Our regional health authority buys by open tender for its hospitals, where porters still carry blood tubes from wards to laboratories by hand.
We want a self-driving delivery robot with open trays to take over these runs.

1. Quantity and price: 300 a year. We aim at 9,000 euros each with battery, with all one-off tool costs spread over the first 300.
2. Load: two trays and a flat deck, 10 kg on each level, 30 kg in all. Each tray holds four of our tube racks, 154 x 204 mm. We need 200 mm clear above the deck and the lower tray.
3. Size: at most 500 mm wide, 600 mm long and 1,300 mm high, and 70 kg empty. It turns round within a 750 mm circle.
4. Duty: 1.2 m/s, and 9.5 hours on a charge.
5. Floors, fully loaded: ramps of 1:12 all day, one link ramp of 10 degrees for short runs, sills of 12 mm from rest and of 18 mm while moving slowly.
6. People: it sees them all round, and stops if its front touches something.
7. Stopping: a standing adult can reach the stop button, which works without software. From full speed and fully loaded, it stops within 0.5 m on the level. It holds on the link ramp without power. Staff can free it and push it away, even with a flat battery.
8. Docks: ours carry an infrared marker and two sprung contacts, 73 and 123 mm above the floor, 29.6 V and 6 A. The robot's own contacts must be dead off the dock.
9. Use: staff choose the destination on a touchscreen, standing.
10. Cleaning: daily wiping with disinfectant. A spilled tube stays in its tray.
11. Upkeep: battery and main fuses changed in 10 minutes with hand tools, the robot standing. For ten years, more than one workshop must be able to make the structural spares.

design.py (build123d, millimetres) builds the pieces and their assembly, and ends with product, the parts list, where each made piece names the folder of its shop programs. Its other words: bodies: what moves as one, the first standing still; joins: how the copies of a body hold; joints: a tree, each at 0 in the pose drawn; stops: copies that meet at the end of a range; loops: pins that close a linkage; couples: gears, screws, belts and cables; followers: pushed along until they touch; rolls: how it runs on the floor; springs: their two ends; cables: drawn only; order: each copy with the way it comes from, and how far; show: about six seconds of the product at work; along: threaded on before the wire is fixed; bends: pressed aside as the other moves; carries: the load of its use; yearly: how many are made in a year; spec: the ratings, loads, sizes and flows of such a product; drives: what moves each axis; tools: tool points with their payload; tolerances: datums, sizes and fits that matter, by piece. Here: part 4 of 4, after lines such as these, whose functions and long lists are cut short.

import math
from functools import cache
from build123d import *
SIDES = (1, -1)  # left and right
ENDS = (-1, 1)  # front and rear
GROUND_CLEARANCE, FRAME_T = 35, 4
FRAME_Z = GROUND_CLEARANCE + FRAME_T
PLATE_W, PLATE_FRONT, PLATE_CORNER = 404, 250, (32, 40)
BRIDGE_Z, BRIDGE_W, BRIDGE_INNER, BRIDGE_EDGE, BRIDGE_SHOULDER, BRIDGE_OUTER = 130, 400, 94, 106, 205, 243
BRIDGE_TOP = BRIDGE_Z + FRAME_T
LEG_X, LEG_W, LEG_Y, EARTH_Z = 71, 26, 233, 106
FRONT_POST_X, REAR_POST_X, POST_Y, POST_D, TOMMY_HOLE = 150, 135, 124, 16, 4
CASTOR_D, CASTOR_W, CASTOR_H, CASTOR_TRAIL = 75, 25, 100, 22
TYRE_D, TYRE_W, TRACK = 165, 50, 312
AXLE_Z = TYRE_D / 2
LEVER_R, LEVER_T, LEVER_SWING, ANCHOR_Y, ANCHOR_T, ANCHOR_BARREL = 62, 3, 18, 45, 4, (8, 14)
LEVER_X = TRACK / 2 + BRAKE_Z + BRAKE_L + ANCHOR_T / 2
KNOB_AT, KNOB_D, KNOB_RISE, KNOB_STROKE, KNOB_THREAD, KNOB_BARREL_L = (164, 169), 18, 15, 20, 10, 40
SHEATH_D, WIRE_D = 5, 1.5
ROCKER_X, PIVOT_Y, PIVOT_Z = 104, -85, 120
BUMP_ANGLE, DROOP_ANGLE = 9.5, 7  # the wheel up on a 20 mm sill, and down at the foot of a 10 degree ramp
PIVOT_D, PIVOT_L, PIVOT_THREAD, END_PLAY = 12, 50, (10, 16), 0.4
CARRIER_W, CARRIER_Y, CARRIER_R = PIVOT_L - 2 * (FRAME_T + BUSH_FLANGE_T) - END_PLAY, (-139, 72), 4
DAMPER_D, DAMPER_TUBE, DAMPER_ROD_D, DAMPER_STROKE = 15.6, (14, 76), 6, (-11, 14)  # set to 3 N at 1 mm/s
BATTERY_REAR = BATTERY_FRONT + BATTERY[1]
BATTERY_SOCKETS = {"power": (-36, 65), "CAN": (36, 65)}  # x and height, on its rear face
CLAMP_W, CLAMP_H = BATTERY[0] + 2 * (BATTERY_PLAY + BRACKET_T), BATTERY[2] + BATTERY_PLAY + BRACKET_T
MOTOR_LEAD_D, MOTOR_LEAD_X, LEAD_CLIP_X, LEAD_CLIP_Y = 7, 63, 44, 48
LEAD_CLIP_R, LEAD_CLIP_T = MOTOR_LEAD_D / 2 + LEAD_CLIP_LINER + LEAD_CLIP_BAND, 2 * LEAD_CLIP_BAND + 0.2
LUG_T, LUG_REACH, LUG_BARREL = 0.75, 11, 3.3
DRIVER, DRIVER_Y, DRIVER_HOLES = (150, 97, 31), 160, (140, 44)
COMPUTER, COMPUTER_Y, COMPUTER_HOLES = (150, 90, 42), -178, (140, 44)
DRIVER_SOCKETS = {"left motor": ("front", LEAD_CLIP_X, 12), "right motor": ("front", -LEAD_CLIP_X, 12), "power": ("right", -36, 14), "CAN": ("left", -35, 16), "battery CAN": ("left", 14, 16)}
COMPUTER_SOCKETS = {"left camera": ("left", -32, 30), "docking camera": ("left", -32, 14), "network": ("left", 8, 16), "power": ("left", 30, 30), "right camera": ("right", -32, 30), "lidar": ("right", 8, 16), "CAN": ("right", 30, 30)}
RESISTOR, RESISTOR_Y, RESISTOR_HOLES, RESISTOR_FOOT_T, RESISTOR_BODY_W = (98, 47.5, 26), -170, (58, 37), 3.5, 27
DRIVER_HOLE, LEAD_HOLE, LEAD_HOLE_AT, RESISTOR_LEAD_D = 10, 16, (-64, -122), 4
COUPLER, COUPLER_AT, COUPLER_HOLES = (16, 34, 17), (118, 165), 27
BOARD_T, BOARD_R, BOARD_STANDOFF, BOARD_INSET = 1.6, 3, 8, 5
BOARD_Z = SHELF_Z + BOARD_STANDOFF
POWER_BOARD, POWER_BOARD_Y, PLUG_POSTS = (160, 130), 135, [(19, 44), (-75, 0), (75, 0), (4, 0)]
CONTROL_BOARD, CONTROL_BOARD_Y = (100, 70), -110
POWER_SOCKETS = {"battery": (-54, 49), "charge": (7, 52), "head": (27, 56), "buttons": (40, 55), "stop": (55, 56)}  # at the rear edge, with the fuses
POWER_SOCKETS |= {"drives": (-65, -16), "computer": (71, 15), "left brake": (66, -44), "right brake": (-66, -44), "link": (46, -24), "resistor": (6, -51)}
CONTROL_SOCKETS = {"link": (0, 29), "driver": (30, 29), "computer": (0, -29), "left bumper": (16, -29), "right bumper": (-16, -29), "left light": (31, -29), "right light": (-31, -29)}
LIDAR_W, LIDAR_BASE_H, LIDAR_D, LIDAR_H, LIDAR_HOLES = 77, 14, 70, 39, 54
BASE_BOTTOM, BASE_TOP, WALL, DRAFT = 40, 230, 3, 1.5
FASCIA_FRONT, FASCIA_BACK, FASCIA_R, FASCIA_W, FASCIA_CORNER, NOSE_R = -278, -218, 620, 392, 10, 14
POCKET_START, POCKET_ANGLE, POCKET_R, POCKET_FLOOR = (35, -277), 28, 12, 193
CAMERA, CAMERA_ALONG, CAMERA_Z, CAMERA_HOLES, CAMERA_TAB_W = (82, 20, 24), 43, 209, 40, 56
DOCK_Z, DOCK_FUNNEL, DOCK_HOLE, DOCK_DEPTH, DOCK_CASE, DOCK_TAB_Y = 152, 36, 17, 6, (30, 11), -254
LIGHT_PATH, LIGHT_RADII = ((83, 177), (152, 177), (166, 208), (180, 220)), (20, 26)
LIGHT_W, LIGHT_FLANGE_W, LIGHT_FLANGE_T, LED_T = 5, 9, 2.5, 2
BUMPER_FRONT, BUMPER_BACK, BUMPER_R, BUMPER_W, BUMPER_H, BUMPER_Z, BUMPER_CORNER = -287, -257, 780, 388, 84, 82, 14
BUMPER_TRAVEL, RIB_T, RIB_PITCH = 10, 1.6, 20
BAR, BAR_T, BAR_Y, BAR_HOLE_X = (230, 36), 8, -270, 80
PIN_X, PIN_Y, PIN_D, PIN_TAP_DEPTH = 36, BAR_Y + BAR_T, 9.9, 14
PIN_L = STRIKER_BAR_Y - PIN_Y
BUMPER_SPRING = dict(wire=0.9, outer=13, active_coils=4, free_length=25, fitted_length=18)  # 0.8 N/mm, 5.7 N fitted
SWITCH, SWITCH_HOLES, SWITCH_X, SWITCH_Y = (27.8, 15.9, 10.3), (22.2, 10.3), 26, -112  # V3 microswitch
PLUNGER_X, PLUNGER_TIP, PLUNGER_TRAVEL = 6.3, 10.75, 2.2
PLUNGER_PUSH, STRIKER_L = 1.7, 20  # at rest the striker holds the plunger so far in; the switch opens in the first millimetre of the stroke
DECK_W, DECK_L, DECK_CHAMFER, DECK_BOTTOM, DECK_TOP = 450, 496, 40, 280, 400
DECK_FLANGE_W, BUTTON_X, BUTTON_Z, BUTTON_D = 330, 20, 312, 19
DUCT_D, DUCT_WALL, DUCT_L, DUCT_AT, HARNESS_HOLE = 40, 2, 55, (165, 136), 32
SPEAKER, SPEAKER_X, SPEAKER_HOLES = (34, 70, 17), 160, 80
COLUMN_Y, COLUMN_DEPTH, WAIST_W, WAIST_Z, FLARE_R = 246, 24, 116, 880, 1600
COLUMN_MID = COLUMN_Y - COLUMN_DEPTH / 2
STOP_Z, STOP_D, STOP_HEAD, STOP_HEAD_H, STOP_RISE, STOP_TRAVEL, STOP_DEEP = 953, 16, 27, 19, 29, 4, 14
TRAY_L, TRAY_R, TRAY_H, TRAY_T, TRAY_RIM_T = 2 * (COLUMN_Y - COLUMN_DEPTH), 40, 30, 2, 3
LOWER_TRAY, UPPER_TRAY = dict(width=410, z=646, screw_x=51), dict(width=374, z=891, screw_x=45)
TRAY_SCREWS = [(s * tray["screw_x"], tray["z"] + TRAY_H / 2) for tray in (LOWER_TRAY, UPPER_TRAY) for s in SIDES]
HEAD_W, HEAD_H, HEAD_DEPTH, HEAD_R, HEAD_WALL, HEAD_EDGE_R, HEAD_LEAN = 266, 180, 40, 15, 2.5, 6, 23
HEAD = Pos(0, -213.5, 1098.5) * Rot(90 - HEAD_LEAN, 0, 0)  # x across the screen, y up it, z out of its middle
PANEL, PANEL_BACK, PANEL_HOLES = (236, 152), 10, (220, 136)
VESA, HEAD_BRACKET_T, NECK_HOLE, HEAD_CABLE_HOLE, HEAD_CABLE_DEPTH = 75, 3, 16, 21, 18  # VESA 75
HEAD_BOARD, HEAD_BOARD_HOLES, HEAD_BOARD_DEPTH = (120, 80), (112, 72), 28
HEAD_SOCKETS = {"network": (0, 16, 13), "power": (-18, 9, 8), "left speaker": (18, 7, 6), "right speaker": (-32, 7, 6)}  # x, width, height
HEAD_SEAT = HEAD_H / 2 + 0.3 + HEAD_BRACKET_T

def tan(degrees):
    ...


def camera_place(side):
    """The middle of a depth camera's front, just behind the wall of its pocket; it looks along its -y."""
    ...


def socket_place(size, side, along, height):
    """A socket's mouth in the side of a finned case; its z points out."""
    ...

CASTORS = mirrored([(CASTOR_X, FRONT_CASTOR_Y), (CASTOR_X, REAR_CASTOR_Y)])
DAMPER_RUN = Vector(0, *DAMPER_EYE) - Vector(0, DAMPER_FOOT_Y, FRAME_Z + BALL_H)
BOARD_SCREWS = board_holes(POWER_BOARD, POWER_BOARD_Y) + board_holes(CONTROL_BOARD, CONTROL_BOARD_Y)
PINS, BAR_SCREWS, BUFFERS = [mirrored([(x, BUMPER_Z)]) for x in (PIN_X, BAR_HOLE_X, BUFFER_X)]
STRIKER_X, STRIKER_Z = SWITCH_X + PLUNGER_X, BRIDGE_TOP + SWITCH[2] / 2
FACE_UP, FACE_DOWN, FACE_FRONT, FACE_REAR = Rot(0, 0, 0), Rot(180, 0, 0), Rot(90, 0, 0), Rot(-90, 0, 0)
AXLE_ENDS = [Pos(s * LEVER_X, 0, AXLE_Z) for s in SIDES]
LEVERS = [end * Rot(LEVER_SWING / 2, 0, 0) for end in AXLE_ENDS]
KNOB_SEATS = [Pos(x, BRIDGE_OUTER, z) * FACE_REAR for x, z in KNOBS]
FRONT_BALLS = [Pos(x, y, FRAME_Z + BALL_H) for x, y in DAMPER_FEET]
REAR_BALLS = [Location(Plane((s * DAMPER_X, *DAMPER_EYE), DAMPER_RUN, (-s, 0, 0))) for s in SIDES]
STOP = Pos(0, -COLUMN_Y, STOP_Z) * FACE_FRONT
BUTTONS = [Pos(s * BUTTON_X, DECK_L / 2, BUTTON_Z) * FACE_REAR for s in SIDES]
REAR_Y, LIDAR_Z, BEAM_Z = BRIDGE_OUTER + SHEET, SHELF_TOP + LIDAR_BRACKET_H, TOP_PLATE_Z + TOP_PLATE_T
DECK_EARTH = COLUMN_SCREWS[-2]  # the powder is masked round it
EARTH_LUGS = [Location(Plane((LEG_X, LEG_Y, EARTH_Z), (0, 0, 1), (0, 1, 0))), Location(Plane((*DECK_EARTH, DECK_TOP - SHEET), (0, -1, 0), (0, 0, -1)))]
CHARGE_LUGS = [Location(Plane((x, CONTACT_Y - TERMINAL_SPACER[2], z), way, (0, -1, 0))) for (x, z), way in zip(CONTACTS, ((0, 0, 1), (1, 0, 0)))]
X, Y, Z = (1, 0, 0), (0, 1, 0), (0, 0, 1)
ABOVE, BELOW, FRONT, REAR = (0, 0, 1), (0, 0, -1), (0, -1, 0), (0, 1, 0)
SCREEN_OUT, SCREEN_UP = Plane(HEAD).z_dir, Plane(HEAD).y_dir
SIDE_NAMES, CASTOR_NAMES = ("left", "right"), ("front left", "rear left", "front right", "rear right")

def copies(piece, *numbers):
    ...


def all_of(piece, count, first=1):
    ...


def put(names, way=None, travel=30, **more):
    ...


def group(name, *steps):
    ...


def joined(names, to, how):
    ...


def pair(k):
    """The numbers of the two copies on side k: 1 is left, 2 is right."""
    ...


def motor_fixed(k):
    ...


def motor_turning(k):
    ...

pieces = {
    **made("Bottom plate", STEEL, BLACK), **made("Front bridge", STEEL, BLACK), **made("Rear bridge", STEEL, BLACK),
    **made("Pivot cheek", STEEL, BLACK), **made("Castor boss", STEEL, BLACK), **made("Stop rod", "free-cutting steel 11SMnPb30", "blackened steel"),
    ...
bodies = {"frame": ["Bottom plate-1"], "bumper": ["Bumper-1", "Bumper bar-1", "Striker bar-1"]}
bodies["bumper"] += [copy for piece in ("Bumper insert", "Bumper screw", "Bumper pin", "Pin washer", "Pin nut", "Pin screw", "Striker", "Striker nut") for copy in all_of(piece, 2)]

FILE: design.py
joints = [
    {"name": "bumper", "type": "slide", "on": "frame", "moves": "bumper", "at": (0, PIN_Y, BUMPER_Z), "axis": Y, "range": (0, BUMPER_TRAVEL)},
    # The stop button latches and is released by a twist, inside its unit; only its stroke is listed
    {"name": "stop button", "type": "slide", "on": "frame", "moves": "stop button", "at": STOP.position, "axis": Y, "range": (0, STOP_TRAVEL)},
]
bodies["stop button"] = ["Emergency stop button head-1"]
stops = [{"joint": "bumper", "at": 0, "between": ["Striker bar-1", "Bumper bush-3"]}, {"joint": "bumper", "at": BUMPER_TRAVEL, "between": ["Bumper bar-1", "Bumper buffer-1"]}]
springs = [{"copy": f"Bumper spring-{n}", "from": ["frame", (x, PIN_Y + BUMPER_SPRING["fitted_length"], z)], "to": ["bumper", (x, PIN_Y, z)]} for n, (x, z) in enumerate(PINS, 1)]
loops, couples = [], []
for name, place in zip(("Power button", "Release button"), BUTTONS):
    bodies[name.lower()] = [f"{name} cap-1"]
    joints.append({"name": name.lower(), "type": "slide", "on": "frame", "moves": name.lower(), "at": place.position, "axis": FRONT, "range": (0, 2.5)})
for k, (s, side) in enumerate(zip(SIDES, SIDE_NAMES), 1):
    bodies[f"{side} rocker"] = [f"Wheel carrier-{k}", f"Axle cap-{k}", *all_of("Axle cap screw", 4, 4 * k - 3), *copies("Carrier bush", *pair(k)), *motor_fixed(k)]
    bodies[f"{side} rocker"] += [f"Castor arm-{k}", *copies("Castor arm screw", *pair(k)), f"Castor plate-{2 * k - 1}", *all_of("Castor screw", 4, 4 * k - 3)]
    bodies[f"{side} rocker"] += [f"Damper ball-{k + 2}", f"Damper screw-{k}"]
    bodies[f"{side} damper tube"], bodies[f"{side} damper rod"] = [f"Damper tube-{k}"], [f"Damper rod-{k}"]
    bodies[f"{side} brake lever"], bodies[f"{side} brake knob"] = [f"Hub motor release lever-{k}"], [f"Brake knob-{k}"]
    bodies[f"{side} wheel"] = motor_turning(k)
    bodies[f"{side} plunger"] = [f"Bumper switch plunger-{k}"]
    joints += [
        # The floor sets each rocker's angle, through its wheel and its castor
        {"name": f"{side} suspension", "type": "hinge", "on": "frame", "moves": f"{side} rocker", "at": (s * ROCKER_X, PIVOT_Y, PIVOT_Z), "axis": X, "range": (-DROOP_ANGLE, BUMP_ANGLE), "holds_by": "load"},
        {"name": f"{side} damper swing", "type": "hinge", "on": "frame", "moves": f"{side} damper tube", "at": FRONT_BALLS[k - 1].position, "axis": X},
        {"name": f"{side} damper", "type": "slide", "on": f"{side} damper tube", "moves": f"{side} damper rod", "at": REAR_BALLS[k - 1].position, "axis": DAMPER_RUN.normalized(), "range": DAMPER_STROKE},
        # The knob is locked by a twist, inside its unit; only its stroke is listed
        {"name": f"{side} brake knob", "type": "slide", "on": "frame", "moves": f"{side} brake knob", "at": KNOB_SEATS[k - 1].position, "axis": Y, "range": (0, KNOB_STROKE), "holds_by": [f"Brake knob-{k}", f"Brake knob body-{k}"]},
        {"name": f"{side} brake lever", "type": "hinge", "on": f"{side} rocker", "moves": f"{side} brake lever", "at": AXLE_ENDS[k - 1].position, "axis": (-1, 0, 0), "range": (0, LEVER_SWING)},
        {"name": f"{side} wheel", "type": "hinge", "on": f"{side} rocker", "moves": f"{side} wheel", "at": (s * TRACK / 2, 0, AXLE_Z), "axis": X},
        {"name": f"{side} bumper switch", "type": "slide", "on": "frame", "moves": f"{side} plunger", "at": (s * STRIKER_X, SWITCH_Y, STRIKER_Z), "axis": Y, "range": (PLUNGER_PUSH - PLUNGER_TRAVEL, PLUNGER_PUSH)},
    ]
    loops.append({"between": [f"{side} damper rod", f"{side} rocker"], "at": REAR_BALLS[k - 1].position, "axis": X})
    couples.append({"follows": f"{side} brake lever", "drive": f"{side} brake knob", "ratio": LEVER_SWING / KNOB_STROKE, "cable": True})
    stops += [
        {"joint": f"{side} suspension", "at": -DROOP_ANGLE, "between": [f"Wheel carrier-{k}", f"Droop stop-{k}"]},
        {"joint": f"{side} suspension", "at": BUMP_ANGLE, "between": [f"Wheel carrier-{k}", f"Bump stop-{k}"]},
    ]
for k, ((x, y), name) in enumerate(zip(CASTORS, CASTOR_NAMES), 1):
    bodies[f"{name} fork"], bodies[f"{name} castor wheel"] = [f"Castor fork-{k}"], [f"Castor wheel-{k}"]
    joints += [
        {"name": f"{name} swivel", "type": "hinge", "on": "frame" if y > 0 else f"{SIDE_NAMES[x < 0]} rocker", "moves": f"{name} fork", "at": (x, y, CASTOR_H), "axis": Z},
        {"name": f"{name} castor", "type": "hinge", "on": f"{name} fork", "moves": f"{name} castor wheel", "at": (x, y + CASTOR_TRAIL, CASTOR_D / 2), "axis": X},
    ]

joins = [
    # MIG on the frame; TIG, ground flush, on deck, columns and trays; spot welds along beams and supports; projection welds on bosses
    *joined(["Front bridge-1", "Rear bridge-1"], "Bottom plate-1", "weld"), ["Cable duct-1", "Top plate-1", "weld"],
    *joined(all_of("Pivot cheek", 4), "Bottom plate-1", "weld"), *joined(all_of("Pivot cheek", 4), "Front bridge-1", "weld"),
    *joined(all_of("Castor boss", 8), "Rear bridge-1", "weld"),
    *joined(["Deck skirt-1", *all_of("Deck beam", 2)], "Deck top-1", "weld"),
    *joined(["Left column strip-1", "Right column strip-1", "Column foot-1", "Head bracket-1", *all_of("Column boss", 8)], "Front column face-1", "weld"),
    *[[f"{side} column strip-1", end, "weld"] for side in ("Left", "Right") for end in ("Column foot-1", "Head bracket-1")],
    *[[strip, end, "weld"] for strip in all_of("Rear column strip", 2) for end in ("Column foot-2", "Column cap-1")],
    *joined([*all_of("Rear column strip", 2), "Column foot-2", "Column cap-1", *all_of("Column boss", 6, 9)], "Rear column face-1", "weld"),
    *joined(all_of("Bumper bush", 4), "Front bridge-1", "press"),
    *joined(all_of("Board standoff", len(BOARD_SCREWS)) + all_of("Lidar bracket nut", 4), "Equipment plate-1", "press"),
    *joined(all_of("Battery clamp nut", 4) + all_of("Lead clip stud", 2), "Battery clamp-1", "press"),
    # The inserts are knurled and are pressed in hot; their knurls aren't drawn
    *joined(all_of("Fascia insert", 4), "Fascia-1", "press"), *joined(all_of("Bumper insert", 2), "Bumper-1", "press"),
    *joined(all_of("Contact block insert", 4), "Contact block-1", "press"),
    *joined(all_of("Head insert", 4) + all_of("Interface computer insert", 4), "Head housing-1", "press"),
    *[[f"Bump stop-{k}", f"Stop rod-{k}", "glue"] for k in (1, 2)], *joined(all_of("Droop stop", 2), "Bottom plate-1", "glue"),
    ["Battery pad-1", "Battery retainer-1", "glue"], ["Glass gasket-1", "Touch glass-1", "glue"],
    ["Antenna-1", "Head housing-1", "glue"], ["Duct grommet-1", "Top plate-1", "snap"], ["Neck grommet-1", "Head bracket-1", "snap"],
    *[[f"Tube rack-{k}", "Upper tray floor-1", "rests"] for k in (1, 2)],
]
for k, level in enumerate(("Lower", "Upper"), 1):
    joins += [*joined([f"{level} tray rim-1", f"Tray support-{k}"], f"{level} tray floor-1", "weld"), [f"Tray support-{k}", f"{level} tray rim-1", "weld"]]
for k, side in enumerate(("Left", "Right"), 1):
    joins += [
        *joined(copies("Carrier bush", *pair(k)), f"Wheel carrier-{k}", "press"), *joined(all_of("Deck beam nut", 4, 4 * k - 3), f"Deck beam-{k}", "press"),
        *joined([f"Cover rail-{k}", *copies("Cover lug", *pair(k))], f"Side cover-{k}", "glue"),
        *joined(all_of("Rail insert", 3, 3 * k - 2), f"Cover rail-{k}", "press"),
        [f"{side} light guide-1", "Fascia-1", "glue"], [f"{side} LED strip-1", f"{side} light guide-1", "glue"],
    ]


def rocker_steps(k, s):
    """The rocker slides in from the front under the bridge, and is lifted to its pivot."""
    out, inward = (s, 0, 0), (-s, 0, 0)
    return [
        group(
            f"rocker {k}",
            put(f"Wheel carrier-{k}"), put(f"Carrier bush-{2 * k - 1}", out), put(f"Carrier bush-{2 * k}", inward),
            put(f"Castor arm-{k}", ABOVE), put(copies("Castor arm screw", *pair(k)), ABOVE),
        ),
        put(f"@rocker {k}", path=[(0, 0, -8), (0, -PLATE_FRONT - CARRIER_Y[1] - 10, 0)]), put(f"Pivot screw-{k}", out, 80),
        *[put(f"Pivot {part}-{k}", path=[(-s * (PIVOT_THREAD[1] + 1), 0, 0), (0, 20, 0), (0, 0, 60)]) for part in ("washer", "nut")],
    ]


def damper_steps(k, s):
    """It is lowered between the battery clamp and the carrier."""
    damper = [f"Damper tube-{k}", f"Damper rod-{k}", *copies("Damper ball", k, k + 2)]
    return [put(damper, path=[(0, 0, 10), (0, 25, 0), (0, 0, 140)]), put(f"Damper foot screw-{k}", BELOW), put(f"Damper screw-{k}", (s, 0, 0), 90)]


def motor_steps(k, s):
    return [
        put([*motor_fixed(k), *motor_turning(k), f"Hub motor release lever-{k}"], (s, 0, 0), 130), put(f"Axle cap-{k}", ABOVE, 110), put(all_of("Axle cap screw", 4, 4 * k - 3), ABOVE, 110),
        put([f"Brake knob body-{k}", f"Brake knob-{k}"], REAR, 50), put(f"Brake knob nut-{k}", FRONT, 45),
    ]


def side_cover_steps(k, s):
    rail = group(f"rail {k}", put(f"Cover rail-{k}"), put(all_of("Rail insert", 3, 3 * k - 2), ABOVE, 10))
    side = group(f"side {k}", put(f"Side cover-{k}"), put([f"@rail {k}", *copies("Cover lug", *pair(k))], (-s, 0, 0), 50))
    return [rail, side, put(f"@side {k}", path=[(0, 0, 5), (s * 60, 0, 0)])]


def tray_steps(k, level):
    return group(f"tray {k}", put(f"{level} tray floor-1"), put(f"{level} tray rim-1", ABOVE, 35), put(f"Tray support-{k}", BELOW))


def button_steps(name):
    return [put([f"{name}-1", f"{name} cap-1"], REAR, 45), put(f"{name} nut-1", FRONT, 45)]


# Each weldment is powder coated after its last weld, before nuts and bushes are pressed into it; the deck beams' nuts go in first and are masked
order = [
    put("Bottom plate-1"), group("rear bridge", put("Rear bridge-1"), put(all_of("Castor boss", 8), BELOW, 70)),
    put(["@rear bridge", *all_of("Pivot cheek", 4)], ABOVE), put("Front bridge-1", ABOVE),
    put("Braking resistor-1", path=[(0, 0, 1), (PLATE_W / 2 + RESISTOR[0], 0, 0)]), put(all_of("Resistor screw", 4), ABOVE, 110), put("Bridge grommet-1", ABOVE, 15),
    put(all_of("Bumper bush", 2), FRONT, 10), put(all_of("Bumper bush", 2, 3), REAR, 10), *[put([f"Bumper buffer stud-{k}", f"Bumper buffer-{k}"], FRONT) for k in (1, 2)],
    put(all_of("Droop stop", 2), ABOVE), *rocker_steps(1, 1), *rocker_steps(2, -1), put(all_of("Stop rod", 2), ABOVE, 70), put(all_of("Rod screw", 2), BELOW), put(all_of("Bump stop", 2), ABOVE, 70),
    group(
        "clamp",
        put("Battery clamp-1"), put(all_of("Battery clamp nut", 4), ABOVE, 10), put(all_of("Lead clip stud", 2), BELOW, 15),
        *[put([f"Lead clip-{k}", f"Lead clip liner-{k}"], ABOVE, 15) for k in (1, 2)], put(all_of("Lead clip nut", 2), ABOVE, 15),
    ),
    put("@clamp", ABOVE, 110), put(all_of("Battery clamp screw", 4), BELOW), *damper_steps(1, 1), *damper_steps(2, -1),
    put(["Servo driver-1", "Navigation computer-1", "Network coupler-1"], ABOVE, 90), put(all_of("Case screw, thread lock", 8) + all_of("Coupler screw", 2), ABOVE, 60),
    *[put([f"Bumper switch-{k}", f"Bumper switch plunger-{k}"], ABOVE, 80) for k in (1, 2)], put(all_of("Switch screw", 4), ABOVE, 60),
    put(all_of("Lower standoff", 4) + all_of("Side cover peg", 4), ABOVE, 90),
    group("lidar", put("Lidar bracket-1"), put("Lidar scanner-1", ABOVE), put(all_of("Lidar screw", 4), BELOW)),
    group(
        "equipment",
        put("Equipment plate-1"), put(all_of("Board standoff", len(BOARD_SCREWS)) + all_of("Lidar bracket nut", 4), BELOW, 15),
        *[step for k, s in enumerate(SIDES, 1) for way in [Vector(REAR).rotate(Axis.Z, s * POCKET_ANGLE)] for step in (put(f"Depth camera-{k}", ABOVE), put(copies("Camera screw", *pair(k)), way, 12))],
        put("Docking camera-1", FRONT), put(copies("Camera screw", 5, 6), REAR, 12),
        put(["Power board-1", "Control board-1"], ABOVE), put(all_of("Board screw", len(BOARD_SCREWS)), ABOVE),
        put("@lidar", ABOVE), put(all_of("Lidar bracket screw", 4), ABOVE),
    ),
    put("@equipment", ABOVE, 70), put(all_of("Equipment plate screw", 2), ABOVE), put(all_of("Upper standoff", 4), ABOVE),
    group(
        "fascia",
        put("Fascia-1"), put(all_of("Fascia insert", 4), REAR), put(["Left light guide-1", "Right light guide-1"], REAR, 60), put(["Left LED strip-1", "Right LED strip-1"], REAR, 60),
    ),
    put("@fascia", FRONT, 70), *[put(copies("Fascia screw", *pair(k)), path=[(0, 40, 0), (s * PLATE_W / 2, 0, 0)]) for k, s in enumerate(SIDES, 1)],  # with the wheels still out, a driver reaches them from the rear
    group("bumper shell", put("Bumper-1"), put(all_of("Bumper insert", 2), REAR)),
    group(
        "bumper",
        put("Bumper bar-1"), put(all_of("Bumper pin", 2), REAR), put(all_of("Pin washer", 2), FRONT), put(all_of("Pin nut", 2), FRONT),
        put("@bumper shell", FRONT), put(all_of("Bumper screw", 2), REAR), put(all_of("Bumper spring", 2), REAR, PIN_L + 5),
    ),
    put("@bumper", FRONT, PIN_L + 20), group("strikers", put("Striker bar-1"), put(all_of("Striker nut", 2), REAR, 10), put(all_of("Striker", 2), REAR, 25)),
    put("@strikers", path=[(0, 11, 0), (0, 0, -28), (0, 2 * BRIDGE_OUTER, 0)]), put(all_of("Pin screw", 2), REAR, 20),  # through the empty battery bay; each striker is set 0.5 past its switch's click
    *motor_steps(1, 1), *motor_steps(2, -1),  # the base is now wired, from its open sides and top
    *side_cover_steps(1, 1), *side_cover_steps(2, -1),
    put(["Front slot cover-1", "Slot cover-1", "Rear slot cover-1"], ABOVE), put(all_of("Slot cover screw", 10), ABOVE),
    group(
        "front column",
        put("Front column face-1"), put(all_of("Column boss", 8), REAR), put("Column foot-1", REAR), put(["Left column strip-1", "Right column strip-1"], REAR),
        put("Head bracket-1", ABOVE), put("Neck grommet-1", SCREEN_UP, 15),
        put(["Emergency stop button-1", "Emergency stop button head-1"], FRONT), put("Emergency stop button nut-1", REAR),
        put("Front column cover-1", REAR), put(all_of("Column cover screw", 2), REAR),
    ),
    group(
        "rear column",
        put("Rear column face-1"), put(all_of("Column boss", 6, 9), FRONT), put("Column foot-2", FRONT), put(all_of("Rear column strip", 2), FRONT),
        put("Column cap-1", ABOVE), put("Rear column cover-1", FRONT), put(all_of("Column cover screw", 2, 5), FRONT),
    ),
    tray_steps(1, "Lower"), tray_steps(2, "Upper"),
    group(
        "head",
        put("Head housing-1"), put(all_of("Head insert", 4), -SCREEN_OUT, 15), put(all_of("Interface computer insert", 4), SCREEN_OUT, 40), put("Antenna-1", SCREEN_OUT, 45),
        put("Interface computer-1", SCREEN_OUT, 40), put(all_of("Interface computer screw", 4), SCREEN_OUT, 40),
    ),
    group("display", put(["Touch glass-1", "Display panel-1"]), put("Glass gasket-1", -SCREEN_OUT, 15)),
    group(
        "top plate",
        put("Top plate-1"), put("Cable duct-1", BELOW), put("Duct grommet-1", ABOVE, 15), put(all_of("Post", 4), BELOW), put(all_of("Post washer", 4), ABOVE), put(all_of("Post nut", 4), ABOVE),
        put(all_of("Speaker", 2), ABOVE), put(all_of("Speaker screw", 4), ABOVE),
    ),
    group("beam 1", put("Deck beam-1"), put(all_of("Deck beam nut", 4), ABOVE, 10)),
    group("beam 2", put("Deck beam-2"), put(all_of("Deck beam nut", 4, 5), ABOVE, 10)),
    group(
        "upper body",
        put("Deck top-1"), put("@beam 1", BELOW, 125), put("@beam 2", BELOW, 125), put("Deck skirt-1", BELOW, 125), *button_steps("Power button"), *button_steps("Release button"),
        put("@front column", ABOVE), put(all_of("Column screw", 4), BELOW, 130), put("Deck grommet-1", BELOW, 130),
        put("@tray 1", REAR), put("@tray 2", REAR), put(all_of("Tray screw", 4), REAR, 15),
        put("@rear column", REAR, 40), put("Deck ring terminal-1", BELOW, 130), put(all_of("Column screw", 4, 5), BELOW, 130),
        *[put(f"Tray screw-{n}", path=[(0, -30, 0), (0, 0, TRAY_H), (math.copysign(DECK_W / 2, x), 0, 0)]) for n, (x, _) in enumerate(TRAY_SCREWS, 5)],
        put("@head", path=[SCREEN_UP * 3, SCREEN_OUT * 50]), put(all_of("Head screw", 4), -SCREEN_OUT, 15),  # the harness is drawn up the column, and plugged into the open head
        put("@display", SCREEN_OUT), put(all_of("Display screw", 4), -SCREEN_OUT, 45),
        put("Neck cover-1", path=[(0, 2, 0), (0, 12, -7), (0, 60, 0)]), put(all_of("Column cover screw", 2, 3), REAR),
        put("@top plate", BELOW), put(all_of("Top plate screw", 8), BELOW),
    ),
    put("@upper body", ABOVE, 170), put(all_of("Post washer", 4, 5), BELOW, 100), put(all_of("Post nut", 4, 5), BELOW, 100),
    *[put([f"Castor {part}-{k}" for part in ("plate", "fork", "wheel")], BELOW, 80) for k in range(1, 5)], put(all_of("Castor screw", 16), BELOW, 80),
    put("Ring terminal-3", REAR), put("Earth screw-1", REAR),  # the upper body's other leads plug in beside it, through the open rear
    put("Battery-1", REAR, 320), group("retainer", put("Battery retainer-1"), put("Battery pad-1", FRONT)), put("@retainer", REAR, 50), put(all_of("Battery retainer screw", 2), REAR),
    group(
        "contacts",
        put("Contact block-1"), put(all_of("Contact block insert", 4), FRONT, 10), put(all_of("Charging contact", 2), REAR), put(all_of("Contact screw, thread lock", 4), FRONT),
        put(all_of("Terminal spacer", 2), FRONT), put(all_of("Ring terminal", 2), FRONT), put(all_of("Terminal screw", 2), FRONT),
    ),
    group("rear cover", put("Rear cover-1"), put("@contacts", REAR), put(all_of("Contact block screw", 4), FRONT)),
    put("@rear cover", REAR), put(all_of("Rear cover screw", 4), REAR),
    *[put([f"{piece}-{k}" for piece in ("Tube rack", "Blood tubes", "Tube caps")], ABOVE, 60) for k in (1, 2)],
]


def cable(d, corners, finish="black rubber", body="frame"):
    """Straight runs from corner to corner, each corner rounded at a little over three diameters."""
    points = [Vector(p) for p in corners]
    ways = [(b - a).normalized() for a, b in zip(points, points[1:])]
    through = [(points[0], ways[0])]
    for point, before, after in zip(points[1:], ways, ways[1:]):
        reach = 3.2 * d * tan(before.get_angle(after) / 2)
        through += [(point - before * reach, before), (point + after * reach, after)]
    through.append((points[-1], ways[-1]))
    return {"d": d, "finish": finish, "through": [[body, point, way] for point, way in through]}


def on_power(name, level=214):
    x, y = POWER_SOCKETS[name]
    return [(x, POWER_BOARD_Y + y, z) for z in (BOARD_Z + BOARD_T, level)]


def on_control(name, level=214):
    x, y = CONTROL_SOCKETS[name]
    return [(x, CONTROL_BOARD_Y + y, z) for z in (BOARD_Z + BOARD_T, level)]


def out_of(place, reach):
    """A socket's mouth, and a corner so far out that the plug and the lead's bend have room."""
    return [place.position, (place * Pos(0, 0, reach)).position]


def on_driver(name, reach):
    return out_of(Pos(0, DRIVER_Y, BRIDGE_TOP) * socket_place(DRIVER, *DRIVER_SOCKETS[name]), reach)


def on_computer(name, reach):
    return out_of(Pos(0, COMPUTER_Y, BRIDGE_TOP) * socket_place(COMPUTER, *COMPUTER_SOCKETS[name]), reach)


def on_battery(name, reach):
    x, z = BATTERY_SOCKETS[name]
    return out_of(Pos(x, BATTERY_REAR, FRAME_Z + z) * FACE_REAR, reach)


def on_coupler(end, reach):
    return [(COUPLER_AT[0], COUPLER_AT[1] + end * (COUPLER[1] / 2 + out), BRIDGE_TOP + COUPLER[2] / 2) for out in (0, reach)]


def power_edge(name, reach, aside=0):
    """The same for a plug at an edge of the power board."""
    (x, y), (w, l), z = POWER_SOCKETS[name], POWER_BOARD, BOARD_Z + BOARD_T + 4
    if abs(y) / l > abs(x) / w:
        return [(x + aside, POWER_BOARD_Y + math.copysign(l / 2 + out, y), z) for out in (0, reach)]
    return [(math.copysign(w / 2 + out, x), POWER_BOARD_Y + y, z) for out in (0, reach)]


def above(ends, z):
    """A lead that leaves a socket and then turns up, or down, to this height."""
    return [*ends, (*tuple(ends[-1])[:2], z)]


def up_duct(dx, dy, level, low=206):
    """Up the duct, off its middle, to a level of the deck."""
    return drop(DUCT_AT[0] + dx, DUCT_AT[1] + dy, low, level)


def to_duct(name, reach):
    """From the power board's rear edge along the back of the base."""
    mouth, corner = power_edge(name, reach)
    return [mouth, corner, (REAR_POST_X - 10, corner[1], 206)]


def drop(x, y, top, bottom):
    """Past the equipment plate's edge, or up the duct."""
    return [(x, y, top), (x, y, bottom)]


def from_lug(place):
    """The mouth of a ring terminal's barrel, and a corner beyond it."""
    return [(place * Pos(LUG_REACH + out, 0, LUG_BARREL / 2)).position for out in (0, 16)]


def up_column(x, x_high, level=340):
    return [(x, -COLUMN_MID, level), (x, -COLUMN_MID, 460), (x_high, -COLUMN_MID, 600), (x_high, -COLUMN_MID, STOP_Z + 12)]


def in_head(x, y, z):
    return (HEAD * Pos(x, y, z)).position


def into_head(name, x, z):
    """Through the bracket and the housing to a socket of the interface computer."""
    socket, _, height = HEAD_SOCKETS[name]
    level = BOARD_T + height / 2 - HEAD_BOARD_DEPTH
    return [in_head(x, -HEAD_SEAT - 6, z - HEAD_CABLE_DEPTH), in_head(x, -HEAD_H / 2 + 10, z - HEAD_CABLE_DEPTH), in_head(socket, -52, level), in_head(socket, -HEAD_BOARD[1] / 2, level)]


def motor_cable(s, side):
    """It leaves the hollow axle and rolls in a loop beside the battery as the rocker swings."""
    x, clip, (mouth, corner) = s * MOTOR_LEAD_X, FRAME_Z + CLAMP_H + LEAD_CLIP_R, on_driver(f"{side} motor", 27)
    moving = cable(MOTOR_LEAD_D, [(s * TRACK / 2, 0, AXLE_Z), (x, 0, AXLE_Z), (x, -26, AXLE_Z)], body=f"{side} rocker")
    fixed = cable(MOTOR_LEAD_D, [(x, -26, mouth.Z), (x, -12, mouth.Z), *[(s * LEAD_CLIP_X, LEAD_CLIP_Y + end * 15, clip) for end in ENDS], corner, mouth])
    return {**fixed, "through": moving["through"] + fixed["through"]}


def release_cables(s, side):
    """The sheath bows out between knob and anchor, with slack for the rocker's swing; its wire runs on to the lever."""
    x, z = s * KNOB_AT[0], KNOB_AT[1]
    sheath = [["frame", (x, BRIDGE_OUTER - KNOB_BARREL_L, z), FRONT], ["frame", (s * 200, 125, 180), FRONT], [f"{side} rocker", (s * LEVER_X, ANCHOR_Y, AXLE_Z + LEVER_R), FRONT]]
    knob, lever = (x, BRIDGE_OUTER - KNOB_STROKE - 10, z), (LEVERS[s < 0] * Pos(0, 0, LEVER_R)).position
    wire = [[f"{side} brake knob", knob, FRONT], *sheath, [f"{side} brake lever", lever, FRONT]]
    return [{"d": SHEATH_D, "finish": "black rubber", "through": sheath}, {"d": WIRE_D, "finish": "stainless steel", "through": wire}]


def side_cables(s, side):
    camera = [(camera_place(s) * Pos(s * (CAMERA[0] / 2 + along), CAMERA[1] / 2)).position for along in (0, 22)]
    branch = [point + Vector(s * 5, 0, 0) for point in on_driver(f"{side} motor", 22)]
    switch, light = (s * (SWITCH_X + SWITCH[0] / 2 + 6), SWITCH_Y - 1.5, STRIKER_Z), (s * (LIGHT_PATH[0][0] + 5), LIGHT_PATH[0][1])
    light_y = FASCIA_FRONT + FASCIA_R - math.sqrt((FASCIA_R - WALL - LIGHT_FLANGE_T - LED_T) ** 2 - light[0] ** 2)
    return [
        motor_cable(s, side), *release_cables(s, side),
        cable(3, [*above(power_edge(f"{side} brake", 26), branch[1].Z + 10), *branch[::-1]], "orange rubber"),
        cable(4, [*camera, *on_computer(f"{side} camera", 58)[::-1]]),
        cable(3, [switch, *drop(s * 100, switch[1], STRIKER_Z, 218), (s * 60, -168, 218), (s * 16, -168, 218), *on_control(f"{side} bumper", 218)[::-1]], "grey rubber"),
        cable(3, [(light[0], light_y, light[1]), (light[0], -232, light[1]), (s * 108, -212, light[1]), *drop(s * 108, -160, light[1], 212), *on_control(f"{side} light", 212)[::-1]], "grey rubber"),
        cable(3, [(s * SPEAKER_X, -20, BEAM_Z + SPEAKER[2]), (s * SPEAKER_X, -20, 340), (s * 120, -140, 340), (s * 16, -140, 340), *up_column(s * 16, s * 22), *into_head(f"{side} speaker", s * 2, -4)], "grey rubber"),
    ]


# Rails
#   25.6 V: the battery (20 Ah, 30 A) feeds the power board through a 25 A fuse; 4 mm2 leads, and an XT60 plug at each end
#   25.6 V drives, 16 A, 23 A at peak torque: through two 30 A relays in series to the servo driver. Each relay's coil runs
#     through one of the stop button's two contacts, the second's also through both brake levers' switches. A third relay, which
#     needs both contacts, fills the driver's capacitors through 22 ohms. Both contacts, the link between the relays and the
#     rail are measured, so a welded contact shows at the next start. Braking current returns past the relays through a diode each
#   braking resistor, 6.5 A: when the battery is full, a comparator switches it on at 31.0 V and off at 30.4, without the
#     controller. It has its own 7.5 A fuse and thermal cut-out, and lies on the steel frame; the controller watches its switch,
#     and opens the drives' relays if that stays shut or the resistor's circuit is open
#   25.6 V brakes, 1.8 A to lift and 6 W to hold: through the stop button and a fourth relay, which opens their freewheel path,
#     so that a 33 V clamp drops them in about 40 ms. Springs apply them when the button is pressed, the power is off or a fuse
#     blows: 2 x 10 N m give 242 N, hold the loaded robot on 10 degrees 1.5 times over, and stop it from 1.2 m/s in 0.35 m on
#     the level and in 0.5 m down 1:12, where the tyres' grip is the limit. The release button lifts them straight from the
#     battery, even when the robot is off; with no current at all, the two knobs at the rear do, and stay locked out
#   25.6 V logic, 5 A: through the power button to three converters
#   12 V, 2 A: navigation computer, which gives 5 V by USB to the lidar and the three cameras
#   12 V, 2 A: interface computer, display and speakers
#   5 V, 2 A: the lights and the control board, which makes its own 3.3 V
#   29.6 V, 6 A from the dock: through a 7.5 A fuse and two Schottky diodes, so that the robot charges when off or flat, and
#     its contacts are dead off the dock. The docking camera finds the dock; the robot then turns and backs on by its lidar
# Loads and inputs
#   each hub motor, its encoder and Hall sensors: one channel of the servo driver, one hybrid cable through the axle
#   each brake and its lever's switch: the power board, by four cores of that cable that branch off at the driver's plug
#   braking resistor: the power board's front edge, by its own lead
#   servo driver, and through it the battery's gauge: CAN from the control board; control board: CAN from the navigation computer
#   lidar, depth cameras, docking camera: the navigation computer, a USB cable each
#   bumper switches (held closed at rest, so that a broken wire stops the robot), LED strips: the control board, a two-core cable each
#   stop button (four cores), power and release button (two each): the power board's rear edge, through the duct
#   interface computer: 12 V from that edge and Ethernet from the coupler, through the duct and the front column; display,
#     antenna and speakers plug into it
#   frame: bonded to the battery's minus at one screw of the power board, against static; a green wire bonds the deck to it
# Sockets that take the same plug have the same use and voltage
# The cables are tied to the slots in the equipment plate and to the column's bosses; ties and plugs aren't drawn
cables = [
    cable(6, [*on_battery("power", 37), *power_edge("battery", 37)[::-1]], "red rubber"),
    cable(6, [*power_edge("drives", 38), *on_driver("power", 54)[::-1]], "red rubber"),
    cable(4, [*above(on_battery("CAN", 28), 150), (100, 222, 150), *on_driver("battery CAN", 36)[::-1]], "violet rubber"),
    cable(3, [*from_lug(CHARGE_LUGS[0]), (-14, 238, 172), *power_edge("charge", 34, -2.5)[::-1]], "red rubber"),
    cable(3, [*from_lug(CHARGE_LUGS[1]), (22, 238, 165), *power_edge("charge", 34, 2.5)[::-1]]),
    cable(4, [*power_edge("computer", 34), *drop(114, -96, 198, 164), *on_computer("power", 50)[::-1]], "yellow rubber"),
    cable(5, [*on_power("link", 218), (70, 60, 218), (70, -62, 218), (30, -62, 218), *on_control("link", 218)[::-1]], "grey rubber"),
    cable(4, [*on_control("driver", 210), (101, -60, 210), *above(on_driver("CAN", 37), 210)[::-1]], "violet rubber"),
    cable(4, [*on_control("computer", 222), (-30, -153, 222), *above(on_computer("CAN", 52), 222)[::-1]], "violet rubber"),
    cable(4, [(0, -LIDAR_W / 2, LIDAR_Z + 7), (0, -54, LIDAR_Z + 7), (-70, -54, 203), *drop(-110, -84, 203, 150), *on_computer("lidar", 46)[::-1]]),
    cable(3, [(0, DOCK_TAB_Y, DOCK_Z), (0, -233, DOCK_Z), (108, -233, 148), *on_computer("docking camera", 44)[::-1]]),
    cable(5, [*on_computer("network", 46), (110, -104, 150), (78, -70, 168), (78, 64, 168), (118, 78, 168), *on_coupler(-1, 40)[::-1]], "blue rubber"),
    cable(RESISTOR_LEAD_D, [(-RESISTOR[0] / 2, RESISTOR_Y, 52), (LEAD_HOLE_AT[0], RESISTOR_Y, 52), *drop(*LEAD_HOLE_AT, 52, 168), *drop(-102, -45, 168, 198), (-70, -10, 198), (-70, 50, 198), *power_edge("resistor", 20)[::-1]], "white rubber"),
    *[cable(3, [*to_duct("buttons", 34), *up_duct(dx, 7, 328), (s * BUTTON_X, DUCT_AT[1] + 7, 328), (s * BUTTON_X, 190, BUTTON_Z), (s * BUTTON_X, DECK_L / 2 - 37, BUTTON_Z)], "grey rubber") for s, dx in zip(SIDES, (-2, 2))],
    cable(4, [*to_duct("stop", 29), *up_duct(-7, 0, 340), (0, DUCT_AT[1], 340), *up_column(0, 0)[:2], (0, STOP_DEEP + 3 - COLUMN_Y, STOP_Z - 4)], "red rubber"),
    cable(4, [*to_duct("head", 39), *up_duct(7, 0, 350), (-8, DUCT_AT[1], 350), *up_column(-8, -15, 350), *into_head("power", -3, 2)], "yellow rubber"),
    cable(5, [*above(on_coupler(1, 46), 190), *up_duct(0, -7, 360), (8, DUCT_AT[1] - 7, 360), *up_column(8, 15, 360), *into_head("network", 2.5, 2)], "blue rubber"),
    cable(2, [*from_lug(EARTH_LUGS[0]), (LEG_X + 8, LEG_Y + 4, 165), (REAR_POST_X, 215, 190), *up_duct(7, 7, 334), (DECK_EARTH[0], DUCT_AT[1] + 14, 334), *from_lug(EARTH_LUGS[1])[::-1]], "green rubber"),
    cable(1, [in_head(0, 36, BOARD_T - HEAD_BOARD_DEPTH), in_head(0, 36, -18), in_head(0, 60, -18), in_head(0, 60, -PANEL_BACK)], "orange plastic"),
    cable(1.2, [in_head(-40, 36, BOARD_T - HEAD_BOARD_DEPTH), in_head(-40, 36, -20), in_head(-40, 68, -20), in_head(-40, 68, HEAD_WALL + 0.6 - HEAD_DEPTH)]),
    *[lead for s, side in zip(SIDES, SIDE_NAMES) for lead in side_cables(s, side)],
]

swivels = lambda angle: {f"{name} swivel": angle for name in CASTOR_NAMES}
show = [
    {"light": True, "seconds": 0.4},
    {"move": {"roll": 800}, "seconds": 2},
    {"move": {"bumper": BUMPER_TRAVEL}, "seconds": 0.4},
    {"move": {"roll": 700, "bumper": 0, **swivels(180)}, "seconds": 1},
    {"move": {"roll": 0}, "seconds": 1.6},
    {"move": {"roll": 100, **swivels(360)}, "seconds": 0.8},
]

LEVELS = {"Deck top-1": DECK_TOP, "Lower tray floor-1": LOWER_TRAY["z"] + TRAY_T, "Upper tray floor-1": UPPER_TRAY["z"] + TRAY_T}

# The bumper's pins and their bushes take their spacing from jigs with the same centres; the pins' play takes up the rest
tolerances = {
    "Bumper bar": {"features": [{"at": (x, 0, BAR_T / 2), "size": "H7", "position": 0.05} for x, z in PINS]},
    "Front bridge": {"features": [{"at": (x, y, z), "size": "H7", "position": 0.07} for x, z in PINS for y in (FRAME_T / 2 - BRIDGE_OUTER, -BRIDGE_INNER - FRAME_T / 2)]},
}

product = {
    "name": "Hospital specimen delivery robot",
    "yearly": 300,
    "pieces": pieces,
    "bodies": bodies,
    "joins": joins,
    "joints": joints,
    "stops": stops,
    "loops": loops,
    "couples": couples,
    "springs": springs,
    "followers": [{"joint": f"{side} bumper switch", "between": [f"Bumper switch plunger-{k}", f"Striker-{k}"], "toward": 1} for k, side in enumerate(SIDE_NAMES, 1)],
    "bends": [[buffer, "Bumper bar-1"] for buffer in all_of("Bumper buffer", 2)],
    "drives": [{"joint": f"{side} wheel", "by": [f"Hub motor stator-{k}", f"Hub motor magnets-{k}"], "rated": 5, "peak": 15, "speed": 833, "brake": True} for k, side in enumerate(SIDE_NAMES, 1)],
    "rolls": {"along": FRONT, "wheels": [[f"{side} wheel", f"Tyre-{k}"] for k, side in enumerate(SIDE_NAMES, 1)] + [[f"{name} castor", f"Castor wheel-{k}"] for k, name in enumerate(CASTOR_NAMES, 1)]},
    "tools": [{"on": copy, "at": (0, 0, z), "payload_kg": 10} for copy, z in LEVELS.items()],
    "carries": [{"on": [copy], "newtons": 100} for copy in LEVELS],
    "cables": cables,
    "order": order,
    "tolerances": tolerances,
    "show": show,
    "spec": {"size": (DECK_W, 545, 1181), "grams": 59000, "volts": 25.6, "watts": 51, "run_hours": 9.5},
}
